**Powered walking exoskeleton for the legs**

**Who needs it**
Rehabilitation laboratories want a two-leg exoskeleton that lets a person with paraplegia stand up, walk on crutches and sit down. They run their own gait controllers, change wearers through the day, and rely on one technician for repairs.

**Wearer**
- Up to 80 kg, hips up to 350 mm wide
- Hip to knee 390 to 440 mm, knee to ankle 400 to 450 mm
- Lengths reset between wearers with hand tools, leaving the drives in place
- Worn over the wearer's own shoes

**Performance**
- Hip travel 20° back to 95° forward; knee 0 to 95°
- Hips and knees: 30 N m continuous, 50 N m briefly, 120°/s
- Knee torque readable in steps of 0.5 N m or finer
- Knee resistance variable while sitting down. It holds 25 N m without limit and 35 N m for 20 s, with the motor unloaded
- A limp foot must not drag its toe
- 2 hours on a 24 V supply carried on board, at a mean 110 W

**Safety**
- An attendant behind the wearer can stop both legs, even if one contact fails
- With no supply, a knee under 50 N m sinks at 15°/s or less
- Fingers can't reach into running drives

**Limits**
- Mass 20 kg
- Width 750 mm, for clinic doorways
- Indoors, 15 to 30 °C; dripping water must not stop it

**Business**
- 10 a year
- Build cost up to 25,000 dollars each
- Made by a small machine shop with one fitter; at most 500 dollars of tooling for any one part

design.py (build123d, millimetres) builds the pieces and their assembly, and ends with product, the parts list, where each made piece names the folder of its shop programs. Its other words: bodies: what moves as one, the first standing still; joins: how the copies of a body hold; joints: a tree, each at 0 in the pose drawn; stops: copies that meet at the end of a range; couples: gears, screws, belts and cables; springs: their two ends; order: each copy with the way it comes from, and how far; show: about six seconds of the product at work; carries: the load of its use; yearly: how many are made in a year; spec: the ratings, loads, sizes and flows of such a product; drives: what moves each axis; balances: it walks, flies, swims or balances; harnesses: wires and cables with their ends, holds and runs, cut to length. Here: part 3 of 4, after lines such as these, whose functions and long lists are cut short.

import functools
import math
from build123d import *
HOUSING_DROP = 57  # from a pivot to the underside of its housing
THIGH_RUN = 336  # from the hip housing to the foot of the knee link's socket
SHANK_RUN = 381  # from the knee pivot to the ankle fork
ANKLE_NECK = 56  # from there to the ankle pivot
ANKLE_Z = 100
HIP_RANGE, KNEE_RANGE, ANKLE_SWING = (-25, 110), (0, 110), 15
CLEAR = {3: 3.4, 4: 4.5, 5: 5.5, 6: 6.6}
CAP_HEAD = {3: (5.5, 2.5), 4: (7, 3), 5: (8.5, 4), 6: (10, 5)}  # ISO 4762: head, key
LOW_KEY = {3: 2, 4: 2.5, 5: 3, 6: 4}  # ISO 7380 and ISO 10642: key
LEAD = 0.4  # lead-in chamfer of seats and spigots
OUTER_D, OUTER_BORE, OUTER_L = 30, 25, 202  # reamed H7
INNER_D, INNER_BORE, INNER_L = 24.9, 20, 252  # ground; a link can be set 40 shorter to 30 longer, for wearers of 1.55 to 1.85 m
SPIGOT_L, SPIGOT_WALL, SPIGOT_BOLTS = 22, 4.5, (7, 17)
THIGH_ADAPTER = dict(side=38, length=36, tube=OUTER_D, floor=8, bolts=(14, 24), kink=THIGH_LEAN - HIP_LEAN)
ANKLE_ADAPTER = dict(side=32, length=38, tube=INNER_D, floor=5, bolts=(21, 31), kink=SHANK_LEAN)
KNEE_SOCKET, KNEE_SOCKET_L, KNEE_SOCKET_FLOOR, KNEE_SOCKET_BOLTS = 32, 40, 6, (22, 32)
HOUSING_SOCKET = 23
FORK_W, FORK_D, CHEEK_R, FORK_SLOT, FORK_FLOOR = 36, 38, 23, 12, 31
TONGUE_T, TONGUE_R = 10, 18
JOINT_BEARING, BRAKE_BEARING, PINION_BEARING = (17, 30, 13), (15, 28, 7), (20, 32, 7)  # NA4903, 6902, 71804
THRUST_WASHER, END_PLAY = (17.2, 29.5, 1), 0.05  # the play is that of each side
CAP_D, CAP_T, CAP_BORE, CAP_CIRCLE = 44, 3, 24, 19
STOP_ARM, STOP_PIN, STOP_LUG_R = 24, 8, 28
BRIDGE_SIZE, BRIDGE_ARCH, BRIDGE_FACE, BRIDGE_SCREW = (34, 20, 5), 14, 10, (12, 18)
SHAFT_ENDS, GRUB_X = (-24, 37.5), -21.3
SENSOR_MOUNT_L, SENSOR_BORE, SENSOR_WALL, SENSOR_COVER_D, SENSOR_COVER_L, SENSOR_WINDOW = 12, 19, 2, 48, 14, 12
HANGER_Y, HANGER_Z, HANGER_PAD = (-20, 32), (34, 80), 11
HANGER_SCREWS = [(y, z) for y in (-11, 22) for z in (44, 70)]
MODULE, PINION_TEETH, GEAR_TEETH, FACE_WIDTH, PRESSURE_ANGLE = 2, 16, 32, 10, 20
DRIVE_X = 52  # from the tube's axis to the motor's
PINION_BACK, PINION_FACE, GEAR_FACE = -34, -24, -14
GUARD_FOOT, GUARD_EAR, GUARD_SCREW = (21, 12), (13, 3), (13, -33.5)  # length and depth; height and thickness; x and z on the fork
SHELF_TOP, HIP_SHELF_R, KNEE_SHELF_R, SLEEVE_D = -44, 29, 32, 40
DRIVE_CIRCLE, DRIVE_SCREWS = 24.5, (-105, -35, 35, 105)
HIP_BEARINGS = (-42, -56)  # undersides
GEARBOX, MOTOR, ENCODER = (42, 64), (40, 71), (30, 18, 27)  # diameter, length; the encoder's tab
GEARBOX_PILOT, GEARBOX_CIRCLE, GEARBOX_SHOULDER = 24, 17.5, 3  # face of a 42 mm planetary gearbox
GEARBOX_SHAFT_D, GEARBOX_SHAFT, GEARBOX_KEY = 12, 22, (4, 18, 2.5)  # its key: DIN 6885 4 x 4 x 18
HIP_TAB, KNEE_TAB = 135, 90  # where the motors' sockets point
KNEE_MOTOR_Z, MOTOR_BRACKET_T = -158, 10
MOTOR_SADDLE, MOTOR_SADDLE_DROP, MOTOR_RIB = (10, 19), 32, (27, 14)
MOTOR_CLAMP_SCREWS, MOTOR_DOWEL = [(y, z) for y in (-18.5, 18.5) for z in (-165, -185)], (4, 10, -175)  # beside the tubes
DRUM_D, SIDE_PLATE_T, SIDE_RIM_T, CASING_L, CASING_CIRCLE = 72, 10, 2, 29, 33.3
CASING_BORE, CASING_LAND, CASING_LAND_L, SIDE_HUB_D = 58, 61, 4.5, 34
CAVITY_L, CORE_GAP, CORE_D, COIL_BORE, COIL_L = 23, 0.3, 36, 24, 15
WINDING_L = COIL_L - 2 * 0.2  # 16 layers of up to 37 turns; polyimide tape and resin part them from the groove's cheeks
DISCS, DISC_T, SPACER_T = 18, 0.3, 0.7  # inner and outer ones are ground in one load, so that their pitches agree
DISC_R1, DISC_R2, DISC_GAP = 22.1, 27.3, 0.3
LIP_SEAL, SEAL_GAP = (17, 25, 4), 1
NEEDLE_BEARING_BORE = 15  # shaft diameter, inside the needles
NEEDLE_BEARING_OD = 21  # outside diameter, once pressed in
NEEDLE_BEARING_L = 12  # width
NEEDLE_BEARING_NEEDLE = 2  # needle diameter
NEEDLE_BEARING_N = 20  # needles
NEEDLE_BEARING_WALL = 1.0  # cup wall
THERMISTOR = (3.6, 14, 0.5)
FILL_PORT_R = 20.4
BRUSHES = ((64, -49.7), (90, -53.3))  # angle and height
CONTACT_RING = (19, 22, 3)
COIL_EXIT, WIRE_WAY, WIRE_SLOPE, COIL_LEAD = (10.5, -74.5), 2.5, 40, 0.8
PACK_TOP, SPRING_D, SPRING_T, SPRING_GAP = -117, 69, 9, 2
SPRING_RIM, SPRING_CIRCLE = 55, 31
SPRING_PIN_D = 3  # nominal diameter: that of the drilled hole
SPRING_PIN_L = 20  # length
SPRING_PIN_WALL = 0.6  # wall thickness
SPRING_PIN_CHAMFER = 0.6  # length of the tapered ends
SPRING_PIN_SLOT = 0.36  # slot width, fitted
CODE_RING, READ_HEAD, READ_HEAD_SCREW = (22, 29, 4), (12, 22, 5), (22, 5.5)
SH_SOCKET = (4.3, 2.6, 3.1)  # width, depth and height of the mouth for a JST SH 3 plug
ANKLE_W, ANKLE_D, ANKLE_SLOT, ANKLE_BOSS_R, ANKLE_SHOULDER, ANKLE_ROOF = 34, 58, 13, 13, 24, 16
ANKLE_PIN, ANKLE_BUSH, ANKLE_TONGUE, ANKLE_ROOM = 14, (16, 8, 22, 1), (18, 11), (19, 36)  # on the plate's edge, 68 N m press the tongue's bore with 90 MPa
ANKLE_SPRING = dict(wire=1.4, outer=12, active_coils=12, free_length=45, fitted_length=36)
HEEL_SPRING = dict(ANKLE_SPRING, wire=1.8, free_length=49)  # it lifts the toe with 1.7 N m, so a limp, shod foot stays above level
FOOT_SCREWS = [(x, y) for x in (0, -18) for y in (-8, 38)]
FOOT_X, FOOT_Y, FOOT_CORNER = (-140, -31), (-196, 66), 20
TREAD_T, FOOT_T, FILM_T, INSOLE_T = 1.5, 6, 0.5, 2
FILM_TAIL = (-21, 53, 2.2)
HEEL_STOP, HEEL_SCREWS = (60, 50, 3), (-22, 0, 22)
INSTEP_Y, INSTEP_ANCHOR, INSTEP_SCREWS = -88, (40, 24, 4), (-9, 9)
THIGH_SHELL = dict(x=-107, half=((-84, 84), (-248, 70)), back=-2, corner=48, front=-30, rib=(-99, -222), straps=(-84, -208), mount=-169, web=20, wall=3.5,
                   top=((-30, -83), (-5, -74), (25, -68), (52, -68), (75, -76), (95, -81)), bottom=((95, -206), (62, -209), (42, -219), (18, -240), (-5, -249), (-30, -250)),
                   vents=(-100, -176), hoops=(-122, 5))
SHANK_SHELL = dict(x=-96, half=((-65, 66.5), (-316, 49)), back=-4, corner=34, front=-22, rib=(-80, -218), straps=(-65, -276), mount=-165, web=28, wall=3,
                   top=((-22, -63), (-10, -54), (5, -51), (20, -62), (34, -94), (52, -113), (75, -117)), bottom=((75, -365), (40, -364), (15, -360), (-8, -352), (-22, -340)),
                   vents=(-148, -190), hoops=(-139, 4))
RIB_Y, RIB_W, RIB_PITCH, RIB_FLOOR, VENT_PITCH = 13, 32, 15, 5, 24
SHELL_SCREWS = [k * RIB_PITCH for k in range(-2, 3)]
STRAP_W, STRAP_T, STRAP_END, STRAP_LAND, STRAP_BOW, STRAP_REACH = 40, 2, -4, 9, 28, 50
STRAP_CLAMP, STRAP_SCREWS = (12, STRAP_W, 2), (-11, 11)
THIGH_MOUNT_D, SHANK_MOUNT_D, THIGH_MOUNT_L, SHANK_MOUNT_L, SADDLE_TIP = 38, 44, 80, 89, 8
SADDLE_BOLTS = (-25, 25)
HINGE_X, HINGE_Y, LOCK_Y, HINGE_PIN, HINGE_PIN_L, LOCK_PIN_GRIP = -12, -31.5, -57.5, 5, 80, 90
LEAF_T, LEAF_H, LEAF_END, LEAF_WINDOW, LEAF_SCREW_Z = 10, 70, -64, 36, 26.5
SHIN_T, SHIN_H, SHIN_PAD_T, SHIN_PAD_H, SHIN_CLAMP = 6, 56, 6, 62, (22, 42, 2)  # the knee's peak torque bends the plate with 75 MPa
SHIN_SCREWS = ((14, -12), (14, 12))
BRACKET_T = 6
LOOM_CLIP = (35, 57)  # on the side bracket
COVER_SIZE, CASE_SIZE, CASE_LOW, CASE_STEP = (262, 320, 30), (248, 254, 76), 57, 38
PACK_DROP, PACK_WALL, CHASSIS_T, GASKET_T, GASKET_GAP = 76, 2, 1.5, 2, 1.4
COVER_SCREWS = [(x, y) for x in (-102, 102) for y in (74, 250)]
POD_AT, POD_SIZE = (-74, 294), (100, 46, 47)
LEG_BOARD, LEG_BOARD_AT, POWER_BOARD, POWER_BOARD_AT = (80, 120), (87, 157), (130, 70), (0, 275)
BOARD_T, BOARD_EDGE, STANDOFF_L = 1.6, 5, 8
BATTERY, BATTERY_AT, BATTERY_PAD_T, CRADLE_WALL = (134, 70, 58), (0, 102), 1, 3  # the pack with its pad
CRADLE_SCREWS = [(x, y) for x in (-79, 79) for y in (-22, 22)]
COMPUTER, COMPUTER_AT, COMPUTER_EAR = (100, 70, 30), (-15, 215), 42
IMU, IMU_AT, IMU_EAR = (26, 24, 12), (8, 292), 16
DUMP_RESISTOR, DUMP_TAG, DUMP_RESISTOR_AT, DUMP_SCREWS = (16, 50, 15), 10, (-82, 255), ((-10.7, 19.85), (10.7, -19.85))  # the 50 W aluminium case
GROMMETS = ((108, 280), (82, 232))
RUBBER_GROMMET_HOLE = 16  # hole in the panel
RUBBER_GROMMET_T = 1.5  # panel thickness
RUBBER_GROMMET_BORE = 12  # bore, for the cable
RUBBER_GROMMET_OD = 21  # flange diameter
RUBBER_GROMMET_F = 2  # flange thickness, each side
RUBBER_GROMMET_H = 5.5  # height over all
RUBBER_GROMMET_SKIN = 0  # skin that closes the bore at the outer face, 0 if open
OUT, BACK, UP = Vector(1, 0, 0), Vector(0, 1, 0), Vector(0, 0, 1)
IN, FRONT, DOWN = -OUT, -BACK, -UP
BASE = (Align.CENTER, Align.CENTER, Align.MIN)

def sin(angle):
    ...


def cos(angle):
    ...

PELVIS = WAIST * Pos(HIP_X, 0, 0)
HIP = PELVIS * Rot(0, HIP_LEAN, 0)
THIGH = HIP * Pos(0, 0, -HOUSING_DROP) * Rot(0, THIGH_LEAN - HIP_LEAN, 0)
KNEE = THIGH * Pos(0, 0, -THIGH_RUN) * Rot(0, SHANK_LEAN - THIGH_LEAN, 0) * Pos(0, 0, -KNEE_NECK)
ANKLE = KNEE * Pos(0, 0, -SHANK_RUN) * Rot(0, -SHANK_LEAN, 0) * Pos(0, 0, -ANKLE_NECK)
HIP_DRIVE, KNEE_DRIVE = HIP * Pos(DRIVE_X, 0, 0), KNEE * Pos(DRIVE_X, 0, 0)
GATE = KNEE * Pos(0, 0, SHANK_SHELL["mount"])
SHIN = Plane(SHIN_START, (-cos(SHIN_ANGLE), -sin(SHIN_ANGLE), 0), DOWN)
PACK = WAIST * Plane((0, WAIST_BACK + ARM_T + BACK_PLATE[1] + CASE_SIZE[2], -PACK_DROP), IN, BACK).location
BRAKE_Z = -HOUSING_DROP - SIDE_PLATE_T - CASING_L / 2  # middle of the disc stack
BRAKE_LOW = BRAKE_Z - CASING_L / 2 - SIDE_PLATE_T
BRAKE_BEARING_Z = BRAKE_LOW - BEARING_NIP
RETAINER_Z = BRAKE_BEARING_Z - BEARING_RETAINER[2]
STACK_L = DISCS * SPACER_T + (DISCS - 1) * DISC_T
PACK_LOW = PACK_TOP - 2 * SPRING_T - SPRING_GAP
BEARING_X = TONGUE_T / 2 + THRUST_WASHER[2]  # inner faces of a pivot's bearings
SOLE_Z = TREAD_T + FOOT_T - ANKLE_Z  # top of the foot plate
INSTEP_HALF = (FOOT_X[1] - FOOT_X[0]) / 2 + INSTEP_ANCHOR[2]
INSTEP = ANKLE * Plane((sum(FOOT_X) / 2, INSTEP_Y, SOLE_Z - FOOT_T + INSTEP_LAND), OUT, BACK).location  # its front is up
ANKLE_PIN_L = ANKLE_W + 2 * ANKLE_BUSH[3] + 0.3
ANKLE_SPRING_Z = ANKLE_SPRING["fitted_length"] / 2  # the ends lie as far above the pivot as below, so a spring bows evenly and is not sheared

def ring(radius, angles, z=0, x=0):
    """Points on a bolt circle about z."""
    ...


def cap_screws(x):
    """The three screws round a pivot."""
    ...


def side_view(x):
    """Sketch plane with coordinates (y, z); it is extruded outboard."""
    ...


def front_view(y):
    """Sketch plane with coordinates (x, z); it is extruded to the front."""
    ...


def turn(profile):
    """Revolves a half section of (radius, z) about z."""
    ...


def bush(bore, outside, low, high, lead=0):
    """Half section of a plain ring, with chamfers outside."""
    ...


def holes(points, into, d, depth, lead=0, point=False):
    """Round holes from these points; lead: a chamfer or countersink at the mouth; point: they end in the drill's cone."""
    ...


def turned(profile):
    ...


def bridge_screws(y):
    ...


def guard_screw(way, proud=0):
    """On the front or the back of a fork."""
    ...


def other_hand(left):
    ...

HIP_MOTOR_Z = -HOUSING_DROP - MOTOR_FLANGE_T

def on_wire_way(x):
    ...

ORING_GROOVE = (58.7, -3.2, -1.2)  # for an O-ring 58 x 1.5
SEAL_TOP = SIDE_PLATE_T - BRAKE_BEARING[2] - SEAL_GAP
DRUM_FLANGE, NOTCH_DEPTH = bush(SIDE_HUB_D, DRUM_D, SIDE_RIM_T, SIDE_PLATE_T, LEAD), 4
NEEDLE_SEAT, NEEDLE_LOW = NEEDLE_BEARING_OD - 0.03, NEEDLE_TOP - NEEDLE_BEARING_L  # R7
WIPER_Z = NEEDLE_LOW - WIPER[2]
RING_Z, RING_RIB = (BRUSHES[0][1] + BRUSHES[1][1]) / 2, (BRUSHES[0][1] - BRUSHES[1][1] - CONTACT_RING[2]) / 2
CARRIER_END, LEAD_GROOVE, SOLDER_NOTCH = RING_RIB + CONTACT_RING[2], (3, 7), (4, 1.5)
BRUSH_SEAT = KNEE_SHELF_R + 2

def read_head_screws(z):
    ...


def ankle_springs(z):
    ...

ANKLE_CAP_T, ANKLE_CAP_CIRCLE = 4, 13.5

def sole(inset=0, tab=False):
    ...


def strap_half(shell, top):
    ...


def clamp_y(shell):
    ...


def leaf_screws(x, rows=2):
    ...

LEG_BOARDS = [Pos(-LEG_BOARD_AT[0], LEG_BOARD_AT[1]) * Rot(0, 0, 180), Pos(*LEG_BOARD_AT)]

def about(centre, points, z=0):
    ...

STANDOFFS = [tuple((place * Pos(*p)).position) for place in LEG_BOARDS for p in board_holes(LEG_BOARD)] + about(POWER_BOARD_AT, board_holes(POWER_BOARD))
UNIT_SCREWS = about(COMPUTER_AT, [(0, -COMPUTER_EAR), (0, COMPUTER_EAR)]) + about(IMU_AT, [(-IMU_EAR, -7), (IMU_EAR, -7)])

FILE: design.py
def make_battery_cradle():
    width, height, depth = BATTERY
    with BuildPart() as piece:
        with BuildSketch():
            RectangleRounded(width + 2 * CRADLE_WALL, height + 2 * CRADLE_WALL, 5)
        extrude(amount=depth + CRADLE_WALL)
        with BuildSketch():
            RectangleRounded(2 * CRADLE_SCREWS[-1][0] + 14, height - 8, 5)
        extrude(amount=CRADLE_WALL)
        with BuildSketch():
            RectangleRounded(width + 0.6, height + 0.6, 3)
        extrude(amount=depth, mode=Mode.SUBTRACT)
        with BuildSketch(front_view(0)):
            with Locations((0, depth / 2)):
                RectangleRounded(width - 24, depth - 18, 6)
        extrude(amount=height, both=True, mode=Mode.SUBTRACT)
        with BuildSketch(Plane.XY.offset(depth)):
            RectangleRounded(width - 30, height - 26, 6)
        extrude(amount=CRADLE_WALL, mode=Mode.SUBTRACT)
        holes(CRADLE_SCREWS, UP, CLEAR[4] + 0.3, CRADLE_WALL)
    return piece.part


def make_battery_pad():
    with BuildPart() as piece:
        with BuildSketch():
            RectangleRounded(*BATTERY[:2], 4)
        extrude(amount=BATTERY_PAD_T)
    return piece.part


def coil_spring(wire, outer, fitted_length, **_):
    return turned(bush(outer - 2 * wire, outer, 0, fitted_length))


def make_ankle_spring():
    return coil_spring(**ANKLE_SPRING)


def make_heel_spring():
    return coil_spring(**HEEL_SPRING)


# ================================================================ bought units
MOTOR_SOCKET = (ENCODER[2], 0, -GEARBOX[1] - MOTOR[1] - ENCODER[1] / 2)
POT_SOCKET = (SENSOR_COVER_D / 2, 0, 5)
STOP_TAGS = (8, 7)  # between the tags of a contact, and between the two contacts


def make_gearmotor():
    r, seam, end = GEARBOX[0] / 2, -GEARBOX[1], -GEARBOX[1] - MOTOR[1]
    with BuildPart() as unit:
        turn([(0, end), (MOTOR[0] / 2 - 1, end), (MOTOR[0] / 2, end + 1), (MOTOR[0] / 2, seam - 3), (r - 2, seam - 2.5), (r, seam - 2.5), (r, seam - 0.6),
              (r - 1.5, seam - 0.6), (r - 1.5, seam), (r - 0.5, seam), (r, seam + 0.5),
              (r, -5), (r - 0.5, -4.5), (r, -4), (r, 0), (GEARBOX_PILOT / 2 - 0.02, 0), (GEARBOX_PILOT / 2 - 0.02, 2), (7.55, 2), (7.55, -12), (0, -12)])
        holes(ring(GEARBOX_CIRCLE, range(45, 360, 90)), DOWN, 4, 10)
        with BuildSketch(Plane.XY.offset(end)) as encoder:
            Circle(ENCODER[0] / 2)
            Rectangle(ENCODER[2], ENCODER[0], align=(Align.MIN, Align.CENTER))
            fillet(encoder.vertices().group_by(Axis.X)[-1], 3)
        extrude(amount=-ENCODER[1])
        with Locations(MOTOR_SOCKET):
            Box(12.4, 13.4, 7.4, mode=Mode.SUBTRACT)  # Micro-Fit 2x4 socket
    return unit.part


def make_gearmotor_shaft():
    r, (width, length, depth) = GEARBOX_SHAFT_D / 2, GEARBOX_KEY
    with BuildPart() as unit:
        turn([(0, -12), (7.5, -12), (7.5, GEARBOX_SHOULDER), (r, GEARBOX_SHOULDER), (r, GEARBOX_SHAFT - LEAD), (r - LEAD, GEARBOX_SHAFT), (0, GEARBOX_SHAFT)])
        with Locations((0, 0, GEARBOX_SHOULDER + 0.5)):
            Box(r + width - depth, width, length, align=(Align.MIN, Align.CENTER, Align.MIN))
    return unit.part


def make_potentiometer():
    with BuildPart() as unit:
        turn([(3.03, -5.5), (4, -5.5), (4, 0), (11, 0), (11, 11), (0, 11), (0, 6), (3.03, 6)])
        with Locations(POT_SOCKET):
            Box(15, 11, 7, align=(Align.MAX, Align.CENTER, Align.CENTER))
            Box(9.4, 8.2, 4.9, mode=Mode.SUBTRACT)  # JST PH 3 socket
    return unit.part


def make_potentiometer_shaft():
    with BuildPart() as unit:
        turn(bush(0, 6, -14, 6, LEAD))
        with Locations((2.5, 0, -14)):
            Box(1, 6, 8, align=(Align.MIN, Align.CENTER, Align.MIN), mode=Mode.SUBTRACT)
    return unit.part


def make_code_ring():
    return turned(bush(CODE_RING[0] + 0.06, CODE_RING[1], 0, CODE_RING[2]))


def make_read_head():
    with BuildPart() as unit:
        with Locations((-CODE_RING[1] / 2 - 0.5, 0, 0)):
            Box(*READ_HEAD, align=(Align.MAX, Align.CENTER, Align.CENTER))
        with Locations((-READ_HEAD_SCREW[0], READ_HEAD[1] / 2)):
            Box(*SH_SOCKET, align=(Align.CENTER, Align.MAX, Align.CENTER), mode=Mode.SUBTRACT)
        holes(read_head_screws(-READ_HEAD[2] / 2), UP, CLEAR[3], READ_HEAD[2])
    return unit.part


def make_coil():
    return turned(bush(COIL_BORE, CORE_D - 0.4, BRAKE_Z - WINDING_L / 2, BRAKE_Z + WINDING_L / 2))


def coil_end(y, *points):
    """A lead from the winding to a contact ring; the two lie side by side in the shaft."""
    with BuildPart() as wire:
        with BuildLine(front_view(y)) as path:
            FilletPolyline(*points, radius=0.6)
        with BuildSketch(Plane(path.line @ 0, z_dir=path.line % 0)):
            Circle(COIL_LEAD / 2)
        sweep(path=path.line)
    return wire.part


def make_upper_coil_end():
    """From the outermost turn."""
    r, low = COIL_LEAD / 2, BRAKE_Z + WINDING_L / 2 + COIL_LEAD / 2
    x, top, bend = -BRAKE_BEARING[0] / 2 - r - 0.05, RING_Z + CARRIER_END - r, COIL_EXIT[0] - (low - COIL_EXIT[1]) * cos(WIRE_SLOPE) / sin(WIRE_SLOPE)
    return coil_end(r, (CORE_D / 2 - 0.3, low), (bend, low), on_wire_way(x), (x, top), (0.04 - CONTACT_RING[0] / 2, top))


def make_lower_coil_end():
    """From the first turn."""
    x = -sum(CONTACT_RING[:2]) / 4
    return coil_end((COIL_LEAD - WIRE_WAY) / 2 + 0.02, on_wire_way(COIL_BORE / 2 - 0.25), on_wire_way(x), (x, RING_Z - CARRIER_END))

def make_thermistor():
    """A ring lug; the bead is potted in its barrel."""
    with BuildPart() as unit:
        with BuildSketch():
            Circle(3.8)
            Rectangle(THERMISTOR[0], 8, align=(Align.CENTER, Align.MIN))
            Circle(2.15, mode=Mode.SUBTRACT)
        extrude(amount=THERMISTOR[2])
        with BuildSketch(front_view(THERMISTOR[1])):
            RectangleRounded(THERMISTOR[0], THERMISTOR[0], 1.2, align=(Align.CENTER, Align.MIN))
        extrude(amount=THERMISTOR[1] - 6)
    return unit.part


def make_needle_bearing_cup():
    with BuildPart() as cup:
        Cylinder(NEEDLE_BEARING_OD / 2, NEEDLE_BEARING_L)
        fillet(cup.edges().filter_by(GeomType.CIRCLE), 0.8 * NEEDLE_BEARING_WALL)  # drawn and rolled over
        Cylinder(NEEDLE_BEARING_OD / 2 - NEEDLE_BEARING_WALL, NEEDLE_BEARING_L - 2 * NEEDLE_BEARING_WALL, mode=Mode.SUBTRACT)
        Cylinder(NEEDLE_BEARING_BORE / 2 + 0.2 * NEEDLE_BEARING_NEEDLE, NEEDLE_BEARING_L, mode=Mode.SUBTRACT)  # the lips keep the cage in
    return Pos(0, 0, NEEDLE_BEARING_L / 2) * cup.part


def make_needle_bearing_needles():
    middle, room = (NEEDLE_BEARING_BORE + NEEDLE_BEARING_NEEDLE) / 2, NEEDLE_BEARING_L - 2 * NEEDLE_BEARING_WALL
    with BuildPart() as needles:
        Cylinder(middle + 0.25 * NEEDLE_BEARING_NEEDLE, room - 0.2)  # the cage
        Cylinder(middle - 0.2 * NEEDLE_BEARING_NEEDLE, room, mode=Mode.SUBTRACT)
        with PolarLocations(middle, NEEDLE_BEARING_N):
            Cylinder(NEEDLE_BEARING_NEEDLE / 2 - 0.01, room - 0.4 * NEEDLE_BEARING_NEEDLE - 0.6)
    return Pos(0, 0, NEEDLE_BEARING_L / 2) * needles.part


def make_dump_resistor():
    width, length, height = DUMP_RESISTOR
    with BuildPart() as unit:
        Box(width, length, height, align=BASE)
        with Locations((0, 0, height)), GridLocations(3, 0, 4, 1):
            Box(1.4, length, 4, mode=Mode.SUBTRACT)
        with Locations(*DUMP_SCREWS):
            Box(7.6, 10, 2, align=BASE)
        holes(DUMP_SCREWS, UP, 3.2, 2)
        with Locations((0, 0, height / 2)):
            Cylinder(1, length + 2 * DUMP_TAG, rotation=(90, 0, 0))
    return unit.part


def make_carbon_brush():
    """Carbon, spring, cap and solder pin, along a radius of the shaft."""
    r = CONTACT_RING[1] / 2
    return turned([(0, r), (1.25, r), (1.25, r + 11), (1.1, r + 11), (1.1, BRUSH_SEAT - 1), (1.25, BRUSH_SEAT - 1), (1.25, BRUSH_SEAT), (0.6, BRUSH_SEAT), (0.6, BRUSH_SEAT + 7), (0, BRUSH_SEAT + 7)])


def make_inner_ring(size):
    bore, outside, width = size
    return turned(bush(bore, bore + 0.32 * (outside - bore), 0, width))


def make_outer_ring(size):
    bore, outside, width = size
    return turned(bush(bore + 0.32 * (outside - bore) + 0.08, outside, 0, width, 0.3))


def make_mr_fluid():
    """It fills the gaps between the discs and round the core's ends."""
    inner, bore, side = DISC_R1 - DISC_GAP, LIP_SEAL[0] / 2 + 0.5, (Align.MIN, Align.CENTER)
    with BuildPart() as fill:
        with BuildSketch(Plane.XZ):
            with Locations((inner, 0)):
                Rectangle(DISC_R2 + DISC_GAP - inner, STACK_L, align=side)
                Rectangle(DISC_GAP, CAVITY_L, align=side)
            with GridLocations(0, CAVITY_L - CORE_GAP, 1, 2), Locations((bore, 0)):
                Rectangle(inner - bore, CORE_GAP, align=side)
            for start, count in ((0, DISCS), (DISC_R1, DISCS - 1)):
                with GridLocations(0, SPACER_T + DISC_T, 1, count), Locations((start, 0)):
                    Rectangle(DISC_R2, DISC_T, align=side, mode=Mode.SUBTRACT)
        revolve(axis=Axis.Z)
    return fill.part


def make_lip_seal():
    r, big, width = LIP_SEAL[0] / 2, LIP_SEAL[1] / 2, LIP_SEAL[2]
    return turned([(r + 1, 0), (big, 0), (big, width - 0.4), (big - 0.3, width), (big - 1.2, width), (big - 1.2, 1.4), (r + 1.7, 1.4), (r + 1.7, width - 0.3),
                   (r + 1, width - 0.3), (r - 0.1, width - 1.4), (r + 1, 1.4)])


def make_o_ring():
    with BuildPart() as unit:
        Torus((ORING_GROOVE[0] + CASING_LAND) / 4, 0.75)
    return unit.part


def make_flanged_bush():
    outside, length, flange, thickness = ANKLE_BUSH
    r = ANKLE_PIN / 2
    return turned([(r, thickness - length), (outside / 2 - LEAD, thickness - length), (outside / 2, thickness - length + 0.8), (outside / 2, 0), (flange / 2, 0), (flange / 2, thickness), (r, thickness)])


def make_left_force_sensor_film():
    with BuildPart() as unit:
        extrude(sole(4), FILM_T)
        with Locations(FILM_TAIL[:2]):
            Box(30, 9, FILM_T, align=(Align.MAX, Align.CENTER, Align.MIN))
            Box(9, 9, 2 * FILM_TAIL[2], align=(Align.MAX, Align.CENTER, Align.MIN))
        with Locations(Pos(*FILM_TAIL) * Rot(0, 0, -90)):
            Box(*SH_SOCKET, align=(Align.CENTER, Align.MAX, Align.CENTER), mode=Mode.SUBTRACT)
    return unit.part


def make_right_force_sensor_film():
    return other_hand(make_left_force_sensor_film())


def make_lock_pin():
    """A sprung ball under the lower lug keeps it in."""
    r, tip = HINGE_PIN / 2, -LOCK_PIN_GRIP - 6
    with BuildPart() as unit:
        turn([(0, tip), (r - 0.8, tip), (r, tip + 0.8), (r, 0), (4, 0), (4, 6), (3, 7), (0, 7)])
        with Locations((0, 0, 15)):
            Torus(11, 0.8, rotation=(0, 90, 0))
        with Locations((r - 0.92, 0, -LOCK_PIN_GRIP - 1)):
            Sphere(1)
    return unit.part


def make_battery():
    with BuildPart() as unit:
        with BuildSketch():
            RectangleRounded(*BATTERY[:2], 4)
        extrude(amount=BATTERY[2] - BATTERY_PAD_T)
    return unit.part


def boxed_unit(size, ears, socket):
    with BuildPart() as unit:
        with BuildSketch():
            RectangleRounded(*size[:2], 2)
        extrude(amount=size[2])
        with BuildSketch(), Locations(*ears):
            RectangleRounded(15 if ears[0][0] else 10, 10 if ears[0][0] else 15, 2)
        extrude(amount=2)
        holes(ears, UP, CLEAR[3], 2)
        with Locations((-size[0] / 2, 4, size[2] / 2 + 1)):
            Box(*socket, mode=Mode.SUBTRACT)
    return unit.part


def make_computer():
    return boxed_unit(COMPUTER, [(0, -COMPUTER_EAR), (0, COMPUTER_EAR)], (10.4, 12.7, 6.1))  # JST XH 4 socket


def make_inertial_sensor():
    return boxed_unit(IMU, [(-IMU_EAR, -7), (IMU_EAR, -7)], (9.4, 10.2, 4.9))  # JST PH 4 socket


def make_stop_button():
    with BuildPart() as unit:
        turn([(0, -18), (7.8, -18), (7.8, -10), (8, -10), (8, 0), (10, 0), (10, 2), (6.1, 2), (6.1, -6), (0, -7)])
        with Locations((0, 0, -20.5)), GridLocations(*STOP_TAGS, 2, 2):
            Box(2.8, 0.5, 5)
    return unit.part


def make_stop_button_head():
    with BuildPart() as unit:
        turn([(0, -3), (6, -3), (6, 5), (13.5, 5), (13.5, 8.5), (5, 14), (0, 14)])
        fillet([e for e in unit.edges().filter_by(GeomType.CIRCLE) if e.arc_center.Z > 8], 4)
    return unit.part


def make_main_switch():
    with BuildPart() as unit:
        turn([(0, -3), (3, -3), (3, 5), (1.35, 5), (1.6, 13.5), (1, 14.7), (0, 14.7)])
        with Locations((0, 0, -8)):
            Box(13, 8, 10)
        with Locations((0, 0, -15.5)), GridLocations(4.2, 0, 3, 1):
            Box(1.6, 0.8, 5.2)
    return unit.part


def make_charge_socket():
    return turned([(0, -13), (3.25, -13), (3.25, -8), (4, -8), (4, 0), (5, 0), (5, 2), (2.8, 2), (2.8, -7), (1, -7), (1, 1), (0, 1)])


def make_rubber_grommet_grommet():
    with BuildPart() as grommet:
        with Locations((0, 0, RUBBER_GROMMET_F / 2), (0, 0, -RUBBER_GROMMET_T - RUBBER_GROMMET_F / 2)):
            Cylinder(RUBBER_GROMMET_OD / 2, RUBBER_GROMMET_F)
        fillet(grommet.edges(), 0.4 * RUBBER_GROMMET_F)
        with Locations((0, 0, -RUBBER_GROMMET_T / 2)):
            Cylinder(RUBBER_GROMMET_HOLE / 2, RUBBER_GROMMET_T)  # the groove that the panel sits in
        with Locations((0, 0, RUBBER_GROMMET_F - RUBBER_GROMMET_SKIN)):
            Cylinder(RUBBER_GROMMET_BORE / 2, RUBBER_GROMMET_H - RUBBER_GROMMET_SKIN, align=(Align.CENTER, Align.CENTER, Align.MAX), mode=Mode.SUBTRACT)
        rims = grommet.edges().filter_by(GeomType.CIRCLE).filter_by(lambda e: abs(e.radius - RUBBER_GROMMET_BORE / 2) < 0.01).sort_by(Axis.Z)
        fillet(rims[:1] if RUBBER_GROMMET_SKIN else rims, 0.2 * RUBBER_GROMMET_F)
    return grommet.part


def make_spring_pin_pin():
    with BuildPart() as pin:
        with Locations((0, 0, -SPRING_PIN_L / 2)):
            Cylinder(SPRING_PIN_D / 2, SPRING_PIN_L)
            chamfer(pin.edges().filter_by(GeomType.CIRCLE), SPRING_PIN_CHAMFER, 0.5 * SPRING_PIN_WALL)
            Cylinder(SPRING_PIN_D / 2 - SPRING_PIN_WALL, SPRING_PIN_L, mode=Mode.SUBTRACT)
        with Locations((0, -SPRING_PIN_D / 2, -SPRING_PIN_L / 2)):
            Box(SPRING_PIN_SLOT, SPRING_PIN_D, SPRING_PIN_L, mode=Mode.SUBTRACT)
    return pin.part


CLIP_D, CLIP_T, CLIP_REACH = 15, 1.4, 15.5


def make_p_clip():
    """The screw is at the origin, the loom along y."""
    with BuildPart() as unit:
        with BuildSketch(front_view(0)):
            with Locations((-6, 0)):
                Rectangle(CLIP_REACH + 6, 2 * CLIP_T, align=(Align.MIN, Align.MIN))
            with Locations((CLIP_REACH, CLIP_D / 2 + CLIP_T)):
                Circle(CLIP_D / 2 + CLIP_T)
                Circle(CLIP_D / 2, mode=Mode.SUBTRACT)
        extrude(amount=6, both=True)
        holes([(0, 0, 0)], UP, 5.3, 2 * CLIP_T)
    return unit.part


def make_screw(standard, m, length):
    r, tip, key = m / 2, 0.12 * m, LOW_KEY[m]
    if standard == "ISO4762":
        (across, key), top = CAP_HEAD[m], m
        head = [(r, 0), (across / 2, 0), (across / 2, 0.9 * m), (0.45 * across, top)]
    elif standard.startswith("ISO7380"):
        top = 0.55 * m
        head = [(r, 0), (0.95 * m, 0), (0.95 * m, top)]
    elif standard == "ISO10642":
        top, head = 0, [(r, -0.62 * m), (1.12 * m, 0)]
    else:
        top, key, head = 0, m / 2, [(r, 0)]
    with BuildPart() as screw:
        turn([(0, -length), (r - tip, -length), (r, tip - length), *head, (0, top)])
        if standard.startswith("ISO7380"):
            fillet(screw.edges().filter_by(GeomType.CIRCLE).sort_by(Axis.Z)[-1], 0.5 * m)
        if standard == "ISO7380-2":
            Cylinder(1.175 * m, 0.2 * m, align=BASE)
        with BuildSketch(Plane.XY.offset(top)):
            RegularPolygon(key / 2, 6, major_radius=False)
        extrude(amount=-0.4 * m, mode=Mode.SUBTRACT)
    return screw.part


def make_nut(m, flats, height, collar=0):
    with BuildPart() as nut:
        with BuildSketch():
            RegularPolygon(flats / 2, 6, major_radius=False)
        extrude(amount=height)
        if collar:
            Cylinder(0.45 * flats, height + collar, align=BASE)
        holes([(0, 0, 0)], UP, m, height + collar)
    return nut.part


def make_clinch_nut(m, shank, body, height):
    return turned([(m / 2, -0.9), (shank / 2, -0.9), (shank / 2, 0), (body / 2, 0), (body / 2, height), (m / 2, height)])


# ================================================================ putting it together
PLACES, BODIES, JOINS, ORDER = {}, {"waist": []}, [], []
JOINTS, COUPLES, STOPS, DRIVES, SPRINGS = [], [], [], [], []
SIDES = ("left", "right")


def seats(points, out, x=None):
    return [Plane(origin=p, x_dir=x, z_dir=out).location for p in points]


class Unit:
    """What is built on the bench as one. A unit of the right side is laid out as the mirror image of the left one."""

    def __init__(self, name, frame, body, side=""):
        self.name, self.frame, self.body, self.side, self.steps = f"{side} {name}".strip(), frame, body, side, []
        self.hand = -1 if side == "right" else 1

    def named(self, body):
        return body if body == "waist" else f"{self.side} {body}".strip()

    def point(self, *p):
        v = (self.frame * Pos(*p)).position
        return [round(self.hand * v.X, 3), round(v.Y, 3), round(v.Z, 3)]

    def way(self, direction):
        v = (self.frame * Pos(direction)).position - self.frame.position
        return [round(self.hand * v.X, 6), round(v.Y, 6), round(v.Z, 6)]

    def place(self, piece, place, body=None, even="y"):
        """even: the piece's own axis along which it is symmetric, so that the same piece serves both sides."""
        at = Plane(self.frame * place)
        if self.hand < 0:
            origin, x, z = [Vector(-v.X, v.Y, v.Z) for v in (at.origin, at.x_dir, at.z_dir)]
            at = Plane(origin, -x if even == "x" else x, -z if even == "z" else z)
        PLACES.setdefault(piece, []).append(at.location)
        copy = f"{piece}-{len(PLACES[piece])}"
        BODIES.setdefault(self.named(body or self.body), []).append(copy)
        return copy

    def step(self, copies, way=None, travel=40, **words):
        self.steps.append({"put": copies, **({"from": self.way(way), "travel": travel} if way else {}), **words})

    def put(self, piece, places=None, way=None, travel=40, body=None, even="y", joins=(), **words):
        many = isinstance(places, list)
        copies = [self.place(piece, p, body, even) for p in (places if many else [places or Pos()])]
        JOINS.extend([copy, other, how] for copy in copies for other, how in dict(joins).items())
        self.step(copies, way, travel, **words)
        return copies if many else copies[0]

    def handed(self, piece, *args, **words):
        return self.put(f"{self.side.capitalize()} {piece}", *args, even="x", **words)

    def screws(self, piece, points, out, **words):
        return self.put(piece, seats(points, out), out, int(piece.rpartition("x")[2]) + 3, **words)

    def cross_bolts(self, width, heights, head="Button"):
        self.screws(f"{head} screw M4x{5 * math.ceil((width + 6) / 5)}", [(0, -width / 2, z) for z in heights], FRONT)
        self.put("Lock nut M4", seats([(0, width / 2, z) for z in heights], BACK, OUT), BACK, 12)

    def socket_screws(self, width, tube_d, heights, way=OUT):
        self.cross_bolts(width, heights)
        self.screws("Set screw M4x4", [(way.X * (tube_d / 2 + 4), 0, z) for z in heights], way)

    def bearing(self, name, place, way, travel, shaft, bore, play=0):
        """shaft, bore: the copy that takes each ring, if it is pressed on, and its body."""
        rings = [self.place(f"{name} inner ring", place, shaft[1]), self.place(f"{name} outer ring", place * Pos(0, 0, play), bore[1])]
        JOINS.extend([copy, seat, "press"] for copy, (seat, _) in zip(rings, (shaft, bore)) if seat)
        self.step(rings, way, travel)
        return rings

    def fit(self, unit, way=None, travel=60):
        ORDER.append({"group": unit.name, "steps": unit.steps})
        self.step(["@" + unit.name], way, travel)

    def at(self, frame, body=None):
        """Work goes on at another place of the same unit."""
        self.frame, self.body = frame, body or self.body

    def hinge(self, name, on, moves, axis, point=(0, 0, 0), **words):
        JOINTS.append({"name": self.named(name), "type": "hinge", "on": self.named(on), "moves": self.named(moves), "at": self.point(*point),
                       "axis": [self.hand * v for v in self.way(axis)], **words})
        return self.named(name)


def outboard(x):
    return Plane((x, 0, 0), FRONT, OUT).location


def inboard(x):
    return Plane((x, 0, 0), UP, IN).location


def build_pivot(unit, joint, fork, tongue, upper):
    """Shaft, bearings, large gear and potentiometer, once the tongue stands in the fork."""
    half, pot_x = FORK_W / 2, -FORK_W / 2 - SENSOR_MOUNT_L
    shaft = unit.put("Joint shaft", outboard(0), IN, 60, upper, joins={tongue: "press"})  # a tube through the far seat backs the tongue
    for way, place in ((OUT, outboard), (IN, inboard)):
        unit.put("Thrust washer", place(way.X * TONGUE_T / 2), way, 40, upper)
        unit.bearing("Joint bearing", place(way.X * BEARING_X), way, 35, (shaft, upper), (fork, None), END_PLAY)
    unit.put("Bearing cap", Plane((half, 0, 0), UP, OUT).location, OUT, 25)
    unit.screws("Button screw M3x12", cap_screws(half + CAP_T), OUT)
    gear = unit.put("Bevel gear", outboard(DRIVE_X), OUT, 25, upper, joins={shaft: "press"})
    unit.put("Gear retainer", outboard(DRIVE_X + GEAR_FACE), OUT, 10, upper)
    unit.screws("Button screw M5x12", [(DRIVE_X + GEAR_FACE + 3, 0, 0)], OUT, body=upper)  # with thread lock, as all end screws of shafts

    sensor = Unit(f"{joint} sensor", unit.frame, unit.body, unit.side)
    sensor.put("Sensor mount", inboard(-half))
    sensor.step([sensor.place("Potentiometer", Plane((pot_x, 0, 0), BACK, IN).location),
                 sensor.place("Potentiometer shaft", Plane((pot_x, 0, 0), FRONT, IN).location, upper)], IN, 20)
    sensor.put("Panel nut M8", inboard(pot_x + SENSOR_WALL + 2.5), OUT, 15)
    unit.put("Set screw M3x6", Plane((GRUB_X, -8.5, 0), z_dir=FRONT).location, FRONT, 9, upper)  # only started here, and tightened through the sensor mount
    unit.fit(sensor, IN, 20)
    unit.put("Sensor cover", inboard(pot_x), IN, 20)
    unit.screws("Cap screw M3x30", cap_screws(pot_x - SENSOR_COVER_L + 3), IN)
    return gear


def stop_pin(unit, fork):
    """The stops are metal on metal; the controller slows a joint before it gets there."""
    return unit.put("Stop pin", Pos(0, 0, -STOP_ARM) * outboard(-FORK_W / 2 + 0.5), IN, 40, joins={fork: "press"})


def put_pinion(unit, shaft):
    pinion = unit.put("Bevel pinion", None, UP, 20, joins={shaft: "press"})
    unit.put("Large washer M5", Pos(0, 0, PINION_FACE), UP, 10)
    unit.screws("Button screw M5x10", [(0, 0, PINION_FACE + 1)], UP)
    return pinion


def put_guard(unit):
    """Once the gears mesh and are greased. The half that is at the back on the left leg is at the front on the right one."""
    for piece, way in zip(("Gear guard half", "Mirrored gear guard half")[::unit.hand], (BACK, FRONT)):
        unit.put(piece, None, way, 40)
        unit.screws("Self-locking screw M3x8", guard_screw(way, GUARD_EAR[1]), way)


def put_gearmotor(unit, z, tab, rotor, way=None):
    pair = [unit.place("Gearmotor", Pos(0, 0, z) * Rot(0, 0, tab)), unit.place("Gearmotor shaft", Pos(0, 0, z), rotor)]
    unit.step(pair, way)
    return pair


def drive(unit, joint, on, motor, pinion, gear, sense, **words):
    """0.18 N m x 150 x 2 at 67% gives 36 N m, and 7,000 rpm gives 140 degrees a second; the drivers' current limit sets the peak."""
    rotor = unit.hinge(f"{joint} pinion", on, f"{joint} pinion", UP, (DRIVE_X, 0, PINION_BACK))
    COUPLES.append({"follows": rotor, "drive": unit.named(joint), "ratio": sense * GEAR_TEETH / PINION_TEETH, "between": [pinion, gear]})
    DRIVES.append({"joint": unit.named(joint), "by": motor, "rated": 36, "peak": 60, "speed": 140, **words})


def build_hip(side):
    cartridge, spindle = [Unit(f"hip pinion {name}", HIP_DRIVE, "hip pinion", side) for name in ("cartridge", "spindle")]
    sleeve = cartridge.put("Pinion sleeve", body="thigh")  # the bearings stand back to back; the shaft's shoulder is faced to suit, for a light preload
    shaft = spindle.put("Pinion shaft")  # it stands on the anvil by its collar
    spindle.bearing("Pinion bearing", Pos(0, 0, HIP_BEARINGS[1]), UP, 35, (shaft, None), (sleeve, "thigh"))
    cartridge.fit(spindle, DOWN, 40)  # pressed by a tube that passes the collar and bears on the outer ring
    cartridge.bearing("Pinion bearing", Pos(0, 0, HIP_BEARINGS[0]), UP, 20, (shaft, None), (sleeve, "thigh"))  # by both rings at once, with shaft and sleeve on a stepped anvil
    cartridge.put("Pinion shim", None, UP, 20)
    pinion = put_pinion(cartridge, shaft)

    motor = Unit("hip motor", HIP_DRIVE, "thigh", side)
    pair = put_gearmotor(motor, HIP_MOTOR_Z, HIP_TAB, "hip pinion")
    motor.put("Motor flange", Pos(0, 0, HIP_MOTOR_Z), UP, 25)
    motor.screws("Countersunk screw M4x12", ring(GEARBOX_CIRCLE, range(0, 360, 90), -HOUSING_DROP), UP)

    hip = Unit("hip unit", HIP, "thigh", side)
    fork = hip.put("Hip housing")
    pin = stop_pin(hip, fork)
    hanger = hip.handed("hip hanger", None, UP, 55, "waist")
    gear = build_pivot(hip, "hip", fork, hanger, "waist")
    hip.fit(cartridge, DOWN, 40)
    hip.fit(motor, DOWN, 20)
    hip.screws("Cap screw M4x18", ring(DRIVE_CIRCLE, DRIVE_SCREWS, SHELF_TOP, DRIVE_X), UP)
    put_guard(hip)
    joint = hip.hinge("hip", "waist", "thigh", IN, range=HIP_RANGE)
    STOPS.extend({"joint": joint, "at": end, "between": [pin, hanger]} for end in HIP_RANGE)
    drive(hip, "hip", "thigh", pair, pinion, gear, -1)
    hip.at(PELVIS, "waist")
    inner = -HANGER_PAD - BRACKET_T
    hip.put("Side bracket", side_view(inner + BRACKET_T / 2).location, IN, 20, even="z")
    hip.screws("Button screw M6x20", [(inner, y, z) for y, z in HANGER_SCREWS], IN)
    hip.put("Loom clip", Plane((inner, *LOOM_CLIP), BACK, IN).location, IN, 15)
    hip.screws("Button screw M5x8", [(inner - 2 * CLIP_T, *LOOM_CLIP)], IN)
    return hip


def build_brake(side):
    """The knee's MR brake, with its pinion above and the spring pack below."""
    flip = Rot(180, 0, 0)
    rotor = Unit("brake rotor", KNEE_DRIVE, "knee pinion", side)
    shaft = rotor.put("Brake shaft")
    leads = [rotor.put(f"{which} coil end", joins={shaft: "glue"}, in_place="threaded") for which in ("Upper", "Lower")]  # they lie along the shaft until the rings go on
    rotor.put("Brake coil", joins={shaft: "linked", **dict.fromkeys(leads, "solder")}, in_place="wound")
    sleeve = rotor.put("Coil sleeve", Pos(0, 0, BRAKE_Z), DOWN, 60, joins={shaft: "glue"})  # retaining compound for 180 C; it bears 1.6 MPa

    plates = []
    for name, place, out in (("Lower", Pos(0, 0, BRAKE_Z - CASING_L / 2) * flip, DOWN), ("Upper", Pos(0, 0, BRAKE_Z + CASING_L / 2), UP)):
        unit = Unit(f"{name.lower()} brake end", KNEE_DRIVE, "shank", side)
        plate = unit.put("Side plate", place)
        unit.put("Lip seal", place * Pos(0, 0, SEAL_TOP) * flip, out, 15, joins={plate: "press"})
        unit.put("O-ring", place * Pos(0, 0, sum(ORING_GROOVE[1:]) / 2), -out, 10)
        plates.append((unit, plate, place))

    contacts = Unit("contact rings", KNEE_DRIVE, "knee pinion", side)
    carrier = contacts.put("Ring carrier", Pos(0, 0, RING_Z) * Rot(0, 0, 180), joins={shaft: "glue"})
    for (_, z), way, lead in zip(BRUSHES, (UP, DOWN), leads):
        contacts.put("Contact ring", Pos(0, 0, z), way, 8, joins={carrier: "glue", lead: "solder"})  # soldered at its open edge, before the brush sleeve goes on

    springs, under = [], RETAINER_Z
    for which, place, z, way in (("Output", Pos(0, 0, PACK_TOP), under - READ_HEAD[2], UP), ("Input", Pos(0, 0, PACK_LOW) * flip, KNEE_MOTOR_Z + MOTOR_BRACKET_T + 1, DOWN)):
        unit = Unit(f"{which.lower()} spring", KNEE_DRIVE, "knee pinion", side)
        body = unit.put(f"{which} spring body", place, joins={shaft: "press"} if way == UP else ())
        unit.put("Code ring", Pos(0, 0, z), way, 20, joins={body: "glue"})
        springs.append((unit, body))

    brake = Unit("brake", KNEE_DRIVE, "shank", side)
    brake.put("Brake casing", Pos(0, 0, BRAKE_Z))
    brake.fit(plates[0][0], DOWN, 12)
    brake.put("Drum flange", plates[0][2], DOWN, 12)
    brake.screws("Cap screw M3x12", ring(CASING_CIRCLE, range(0, 360, 90), BRAKE_LOW + NOTCH_DEPTH), DOWN)
    brake.fit(rotor, UP)
    brake.put("Rotor shim", Pos(0, 0, BRAKE_BEARING_Z + BRAKE_BEARING[2]), DOWN, 30, "knee pinion")  # chosen so that the sleeve's step gauges 0.2 above the lower pole
    brake.bearing("Brake bearing", Pos(0, 0, BRAKE_BEARING_Z), DOWN, 30, (shaft, "knee pinion"), (plates[0][1], None))
    brake.put("Bearing retainer", Pos(0, 0, under), DOWN, 25)
    *plain, lug = ring(DRIVE_CIRCLE, DRIVE_SCREWS, under)
    brake.screws("Button screw M4x8", plain, DOWN)  # with thread lock; they draw the retainer's rim onto the flange
    brake.put("Brake thermistor", Pos(lug) * Rot(0, 180, 0), DOWN, 10, even="x")
    brake.screws("Button screw M4x8", [Vector(lug) + DOWN * THERMISTOR[2]], DOWN)
    for k in range(DISCS):  # each disc is wetted with the fluid as it goes in
        z, gap = BRAKE_Z - STACK_L / 2 + k * (SPACER_T + DISC_T), (SPACER_T - DISC_T) / 2
        brake.put("Outer disc spacer", Pos(0, 0, z), UP, 70)
        brake.put("Inner disc", Pos(0, 0, z + gap), UP, 70, "knee pinion")
        if k < DISCS - 1:
            brake.put("Inner disc spacer", Pos(0, 0, z + gap + DISC_T), UP, 70, "knee pinion")
            brake.put("Outer disc", Pos(0, 0, z + SPACER_T), UP, 70)
    brake.put("Stack ring", Pos(0, 0, z + gap + DISC_T), UP, 70, "knee pinion", joins={sleeve: "press"})
    brake.fit(plates[1][0], UP)
    brake.put("Drum flange", plates[1][2], UP, 45)
    brake.screws("Cap screw M3x12", ring(CASING_CIRCLE, range(0, 360, 90), -HOUSING_DROP - NOTCH_DEPTH), UP)
    brake.put("MR fluid", Pos(0, 0, BRAKE_Z), in_place="poured")  # pressed in at the lower port, with a vacuum on the upper one, until it comes out free of air
    for (_, _, place), out in zip(plates, (DOWN, UP)):
        brake.put("Fill screw M4x4", place * Pos(FILL_PORT_R, 0, SIDE_RIM_T), out, 15)  # with thread sealant
    brake.fit(contacts, UP, 35)
    nose = Unit("brake nose", KNEE_DRIVE, "shank", side)
    seat = nose.put("Brush sleeve", Rot(0, 0, BRUSHES[0][0]), joins={plates[1][1]: "press"})
    nose.put("Shaft wiper", Pos(0, 0, WIPER_Z), UP, 15)
    cup = nose.place("Needle bearing cup", Pos(0, 0, NEEDLE_LOW))  # it takes the tooth force, and lets the shaft float
    nose.step([cup, nose.place("Needle bearing needles", Pos(0, 0, NEEDLE_LOW), "knee pinion")], UP, 15)
    JOINS.append([cup, seat, "press"])
    brake.fit(nose, UP)
    brake.put("Read head", Pos(0, 0, under - READ_HEAD[2] / 2), DOWN, 20, even="z")
    brake.screws("Button screw M3x12", read_head_screws(under - READ_HEAD[2]), DOWN)
    brake.at(KNEE_DRIVE, "knee pinion")
    pinion = put_pinion(brake, shaft)
    brake.fit(springs[0][0], DOWN, 25)
    brake.put("Large washer M5", Pos(0, 0, PACK_TOP - SPRING_T - 1), DOWN, 10)
    brake.screws("Button screw M5x10", [(0, 0, PACK_TOP - SPRING_T - 1)], DOWN)
    brake.put("Spring spacer", Pos(0, 0, PACK_LOW + SPRING_T), DOWN, 15)
    brake.fit(springs[1][0], DOWN, 15)
    brake.screws("Button screw M4x20", ring(SPRING_CIRCLE, range(0, 360, 60), PACK_LOW), DOWN)
    brake.put("Rim dowel", seats(ring(SPRING_CIRCLE, (90, 270), PACK_LOW), DOWN, BACK), DOWN, 25, joins={body: "press" for _, body in springs})  # their slots lie along the rim
    return brake, pinion


def build_knee(side):
    brake, pinion = build_brake(side)
    bracket = Unit("knee motor bracket", KNEE_DRIVE, "shank", side)
    saddle_half = bracket.put("Knee motor bracket", Pos(0, 0, KNEE_MOTOR_Z))
    bracket.put("Bracket dowel", Pos(0, 0, MOTOR_DOWEL[2]) * outboard(OUTER_BORE / 2 + 0.5 - DRIVE_X), IN, 12, joins={saddle_half: "press"})

    top = KNEE_MOTOR_Z + MOTOR_BRACKET_T
    motor = Unit("knee motor on its tube", KNEE, "shank", side)
    motor.put("Outer tube", Pos(0, 0, HOUSING_SOCKET - HOUSING_DROP))
    mount = motor.put("Shank mount", Pos(0, 0, SHANK_SHELL["mount"]), IN, even="z")
    motor.fit(bracket, OUT, 15)
    motor.screws("Cap screw M4x20", [(MOTOR_SADDLE[1], y, z) for y, z in MOTOR_CLAMP_SCREWS], OUT)
    motor.at(KNEE_DRIVE)
    pair = put_gearmotor(motor, KNEE_MOTOR_Z, KNEE_TAB, "knee pinion", DOWN)
    motor.screws("Cap screw M4x12", ring(GEARBOX_CIRCLE, range(45, 360, 90), top - 4.5), UP)
    motor.put("Read head", Pos(0, 0, top + READ_HEAD[2] / 2), UP, 15, even="z")
    motor.screws("Button screw M3x12", read_head_screws(top + READ_HEAD[2]), UP)

    knee = Unit("knee unit", KNEE, "shank", side)
    fork = knee.handed("knee housing")
    pin = stop_pin(knee, fork)
    link = knee.handed("knee link", None, UP, 45, "thigh")
    gear = build_pivot(knee, "knee", fork, link, "thigh")
    bridge = knee.put("Stop bridge", None, FRONT, 15, even="x")
    knee.screws("Button screw M4x16", bridge_screws(-CHEEK_R - BRIDGE_SIZE[2]), FRONT)
    knee.fit(brake, DOWN, 40)
    knee.screws("Cap screw M4x20", ring(DRIVE_CIRCLE, DRIVE_SCREWS, SHELF_TOP, DRIVE_X), UP)
    put_guard(knee)
    for k, (angle, z) in enumerate(BRUSHES):
        way = Vector(cos(angle), sin(angle), 0)
        holder = Unit(f"brush {k + 1}", KNEE_DRIVE, "shank", side)
        holder.put("Brush screw", seats([(0, 0, z)], way))
        holder.put("Carbon brush", seats([(0, 0, z)], way), -way, 32)
        knee.fit(holder, way, 25)
    knee.fit(motor, DOWN, 30)  # the gearbox's shaft centres itself in the spring before the socket's screws are tightened
    knee.socket_screws(FORK_D, OUTER_D, [z - HOUSING_DROP for z in SPIGOT_BOLTS], IN)
    knee.put("Inner tube", Pos(0, 0, INNER_L + ANKLE_ADAPTER["floor"] - SHANK_RUN), DOWN, 120)
    knee.cross_bolts(SHANK_MOUNT_D, [SHANK_SHELL["mount"] + z for z in SADDLE_BOLTS], "Cap")  # only these two come out to set the length
    joint = knee.hinge("knee", "thigh", "shank", OUT, range=KNEE_RANGE)
    STOPS.extend({"joint": joint, "at": end, "between": [link, other]} for end, other in zip(KNEE_RANGE, (bridge, pin)))
    drive(knee, "knee", "shank", pair, pinion, gear, 1, brake=True)  # the brake holds only while it has current
    return knee, mount


def build_foot(side):
    half = ANKLE_W / 2
    foot = Unit("foot unit", ANKLE, "foot", side)
    upright = foot.handed("foot upright")
    plate = foot.handed("foot plate", Pos(0, 0, SOLE_Z - FOOT_T), DOWN, 10)
    foot.screws("Countersunk screw M5x14", [(x, y, SOLE_Z - FOOT_T) for x, y in FOOT_SCREWS], DOWN)
    foot.put("Tread", Pos(0, 0, TREAD_T / 2 - ANKLE_Z), DOWN, 10, even="z", joins={plate: "glue"})
    film = foot.handed("force sensor film", Pos(0, 0, SOLE_Z), UP, 20, joins={plate: "glue"})
    foot.put("Insole", Pos(0, 0, SOLE_Z + FILM_T + INSOLE_T / 2), UP, 20, even="z", joins={film: "glue"})
    middle, low, bolt = sum(FOOT_X) / 2, SOLE_Z - FOOT_T, SOLE_Z - FOOT_T / 2
    foot.put("Heel stop", seats([(middle, FOOT_Y[1], low)], BACK, IN), BACK, 15, even="x")
    foot.screws("Button screw M3x8", [(middle + k, FOOT_Y[1] + HEEL_STOP[2], bolt) for k in HEEL_SCREWS], BACK)
    for edge, way in zip(FOOT_X, (IN, OUT)):
        foot.put("Instep anchor", seats([(edge, INSTEP_Y, low)], way, UP.cross(way)), way, 15, even="x")
        foot.screws("Button screw M3x8", [(edge + way.X * INSTEP_ANCHOR[2], INSTEP_Y + k, bolt) for k in INSTEP_SCREWS], way)
    foot.at(INSTEP)
    for way in strap_halves(foot, "Instep", 0):
        foot.put("Strap clamp", seats([way * (INSTEP_HALF + STRAP_T)], way, BACK), way, 10)
        foot.screws("Button screw M4x8", [way * (INSTEP_HALF + STRAP_T + STRAP_CLAMP[2]) + UP * z for z in STRAP_SCREWS], way)
    foot.at(ANKLE)

    fork = Unit("bushed ankle fork", ANKLE, "shank", side)
    cheeks = fork.put("Ankle fork")
    for way in (IN, OUT):
        fork.put("Ankle bush", seats([way * half], way), way, 12, joins={cheeks: "press"})
    fork.put("Spring seat", seats(ankle_springs(ANKLE_SPRING_Z), DOWN), DOWN, 40, joins={cheeks: "glue"})
    foot.put("Spring seat", seats(ankle_springs(-ANKLE_SPRING_Z), UP), UP, 35, joins={upright: "glue"})
    for name, (x, y, z) in zip(("Ankle spring", "Heel spring"), ankle_springs(ANKLE_SPRING_Z)):
        copy = foot.put(name, Pos(x, y, -z), UP, 35)
        SPRINGS.append({"copy": copy, "from": [foot.named("foot"), foot.point(x, y, -z)], "to": [foot.named("shank"), foot.point(x, y, z)]})
    foot.fit(fork, UP)
    foot.put("Ankle pin", outboard(0), OUT, joins={upright: "press"})
    for way in (IN, OUT):
        foot.put("Ankle cap", seats([way * ANKLE_PIN_L / 2], way), way, 10)
        foot.screws("Countersunk screw M4x12", [way * (ANKLE_PIN_L / 2 + ANKLE_CAP_T)], way)
    joint = foot.hinge("ankle", "shank", "foot", IN, range=[-ANKLE_SWING, ANKLE_SWING], after={foot.named("hip"): 70, foot.named("knee"): 70})
    STOPS.extend({"joint": joint, "at": end, "between": [upright, cheeks]} for end in (-ANKLE_SWING, ANKLE_SWING))
    return foot

def build_shin_plate(side):
    gate = Unit("shin plate unit", GATE, "shin plate", side)
    leaf = gate.put("Shin hinge leaf", even="z")
    gate.put("Shin bracket", None, IN, 15, even="z")
    gate.screws("Countersunk screw M4x20", leaf_screws(HINGE_X + LEAF_T / 2), OUT)
    gate.at(GATE * SHIN.location)
    plate = gate.put("Shin plate", None, FRONT, 20, even="z")
    gate.put("Shin pad", None, UP, 70, even="z", joins={plate: "glue"})
    gate.put("Shin clamp plate", Pos(SHIN_SCREWS[0][0], 0) * front_view(-SHIN_T).location, FRONT, 10)
    gate.screws("Flanged screw M5x14", [(x, -SHIN_T - SHIN_CLAMP[2], z) for x, z in SHIN_SCREWS], FRONT)
    return gate, leaf


def strap_halves(unit, name, height):
    """Lays each half on the shell, and gives the side on which it is clamped."""
    for half, way, over in (("hook", IN, 0), ("loop", OUT, 180)):
        unit.put(f"{name} {half} strap", Pos(0, 0, height) * Rot(0, over, 0), FRONT, even="z")
        yield way


def put_shell(leg, name, shell):
    brace = Unit(f"{name} brace", leg.frame * Pos(shell["x"], 0, 0), name, leg.side)
    trough = brace.put(f"{name.capitalize()} shell", even="x")
    for which, top in zip(("Upper", "Lower"), shell["straps"]):
        x, middle = strap_half(shell, top), Vector(0, clamp_y(shell), top - STRAP_W / 2)
        for way in (IN, OUT):
            brace.put("Insert M4", seats([middle + way * x + UP * z for z in STRAP_SCREWS], way), way, 12, joins={trough: "press"})  # set in with heat
        for way in strap_halves(brace, f"{which} {name}", middle.Z):
            brace.put("Strap clamp", seats([middle + way * (x + STRAP_T)], way, BACK), way, 10)
            brace.screws("Button screw M4x12", [middle + way * (x + STRAP_T + STRAP_CLAMP[2]) + UP * z for z in STRAP_SCREWS], way)
    leg.fit(brace, BACK, 120)
    leg.put("Flanged screw M4x12", seats([(-shell["web"] - RIB_FLOOR, RIB_Y, shell["mount"] + z) for z in SHELL_SCREWS], IN), IN, 70)


def build_leg(side):
    hip, (knee, mount), foot, (gate, leaf) = build_hip(side), build_knee(side), build_foot(side), build_shin_plate(side)
    leg = Unit("leg", HIP, "thigh", side)
    leg.fit(hip)
    leg.put("Thigh adapter", HIP.inverse() * THIGH, DOWN, 160)
    leg.socket_screws(FORK_D, OUTER_D, [z - HOUSING_DROP for z in SPIGOT_BOLTS], IN)
    leg.at(THIGH)
    leg.put("Outer tube", Pos(0, 0, -THIGH_ADAPTER["floor"]), DOWN, 160)
    leg.socket_screws(THIGH_ADAPTER["side"], OUTER_D, [-z for z in THIGH_ADAPTER["bolts"]], IN)
    leg.put("Inner tube", Pos(0, 0, INNER_L + KNEE_SOCKET_FLOOR - THIGH_RUN), DOWN, 120)
    leg.put("Thigh mount", Pos(0, 0, THIGH_SHELL["mount"]), IN, even="z")
    leg.cross_bolts(THIGH_MOUNT_D, [THIGH_SHELL["mount"] + z for z in SADDLE_BOLTS])
    leg.fit(knee, DOWN, 40)
    leg.socket_screws(KNEE_SOCKET, INNER_D, [z - THIGH_RUN for z in KNEE_SOCKET_BOLTS])
    put_shell(leg, "thigh", THIGH_SHELL)

    leg.at(KNEE, "shank")
    leg.put("Ankle adapter", Pos(0, 0, -SHANK_RUN) * Rot(0, 180, 0), DOWN)
    leg.socket_screws(ANKLE_ADAPTER["side"], INNER_D, [z - SHANK_RUN for z in ANKLE_ADAPTER["bolts"]])
    leg.at(ANKLE)
    leg.fit(foot, DOWN, 30)
    leg.socket_screws(ANKLE_W, INNER_D, [ANKLE_NECK - z for z in SPIGOT_BOLTS])
    leg.at(GATE)
    leg.fit(gate, FRONT, 40)
    leg.put("Shin hinge pin", Pos(HINGE_X, HINGE_Y, -HINGE_PIN_L / 2), DOWN, 90, joins={mount: "press"})
    pin = leg.put("Lock pin", Pos(HINGE_X, LOCK_Y, SHANK_MOUNT_L / 2), UP, 100, "lock pin")
    JOINTS.append({"name": leg.named("lock pin"), "type": "slide", "on": leg.named("shank"), "moves": leg.named("lock pin"),
                   "at": leg.point(HINGE_X, LOCK_Y, SHANK_MOUNT_L / 2), "axis": leg.way(UP), "range": [0, 100], "loose": True})  # it is pulled right out, against its detent
    joint = leg.hinge("shin plate", "shank", "shin plate", UP, (HINGE_X, HINGE_Y, 0), range=[0, 90], after={leg.named("lock pin"): 100}, holds_by=[pin, leaf])
    STOPS.append({"joint": joint, "at": 0, "between": [leaf, mount]})
    leg.at(KNEE)
    put_shell(leg, "shank", SHANK_SHELL)
    return leg


def build_electronics():
    flip = Rot(180, 0, 0)
    rack = Unit("electronics", PACK, "waist")
    chassis = {rack.put("Chassis"): "press"}
    rack.put("Standoff M3x8", seats(STANDOFFS, UP), DOWN, 12, joins=chassis)
    rack.put("Clinch nut M4", seats(about((0, 0), COVER_SCREWS), DOWN), DOWN, 8, joins=chassis)
    rack.put("Clinch nut M4", seats(about(BATTERY_AT, CRADLE_SCREWS, CHASSIS_T), UP), UP, 8, joins=chassis)
    rack.put("Clinch nut M3", seats([(x, y, CHASSIS_T) for x, y, _ in UNIT_SCREWS], UP), UP, 8, joins=chassis)
    rack.put("Clinch nut M3", seats(about(DUMP_RESISTOR_AT, DUMP_SCREWS), DOWN), DOWN, 8, joins=chassis)
    rack.put("Dump resistor", Pos(*DUMP_RESISTOR_AT, CHASSIS_T), UP, 10)  # on thermal paste: the chassis is its heat sink
    rack.screws("Button screw M3x6", about(DUMP_RESISTOR_AT, DUMP_SCREWS, CHASSIS_T + 2), UP)
    rack.put("Grommet", seats(GROMMETS, DOWN), DOWN, 10, joins=dict.fromkeys(chassis, "snap"))
    rack.put("Battery pad", Pos(*BATTERY_AT) * flip, DOWN, 10, joins=dict.fromkeys(chassis, "glue"))
    rack.put("Battery", Pos(*BATTERY_AT, -BATTERY_PAD_T) * flip, DOWN, 10)
    rack.put("Battery cradle", Pos(*BATTERY_AT) * flip, DOWN, 65)
    rack.screws("Button screw M4x8", about(BATTERY_AT, CRADLE_SCREWS, -CRADLE_WALL), DOWN)
    rack.put("Computer", Pos(*COMPUTER_AT) * Rot(0, 180, 0), DOWN, 10)
    rack.put("Inertial sensor", Pos(*IMU_AT) * Rot(0, 180, 0), DOWN, 10)
    rack.screws("Button screw M3x6", [(x, y, -2) for x, y, _ in UNIT_SCREWS], DOWN)
    rack.put("Leg board", [Pos(0, 0, STANDOFF_L) * place for place in LEG_BOARDS], UP, 10)
    rack.put("Power board", Pos(*POWER_BOARD_AT, STANDOFF_L), UP, 10)
    rack.screws("Button screw M3x6", [(x, y, STANDOFF_L + BOARD_T) for x, y, _ in STANDOFFS], UP)
    return rack


POD = PACK * Pos(*POD_AT, CHASSIS_T + COVER_SIZE[2])
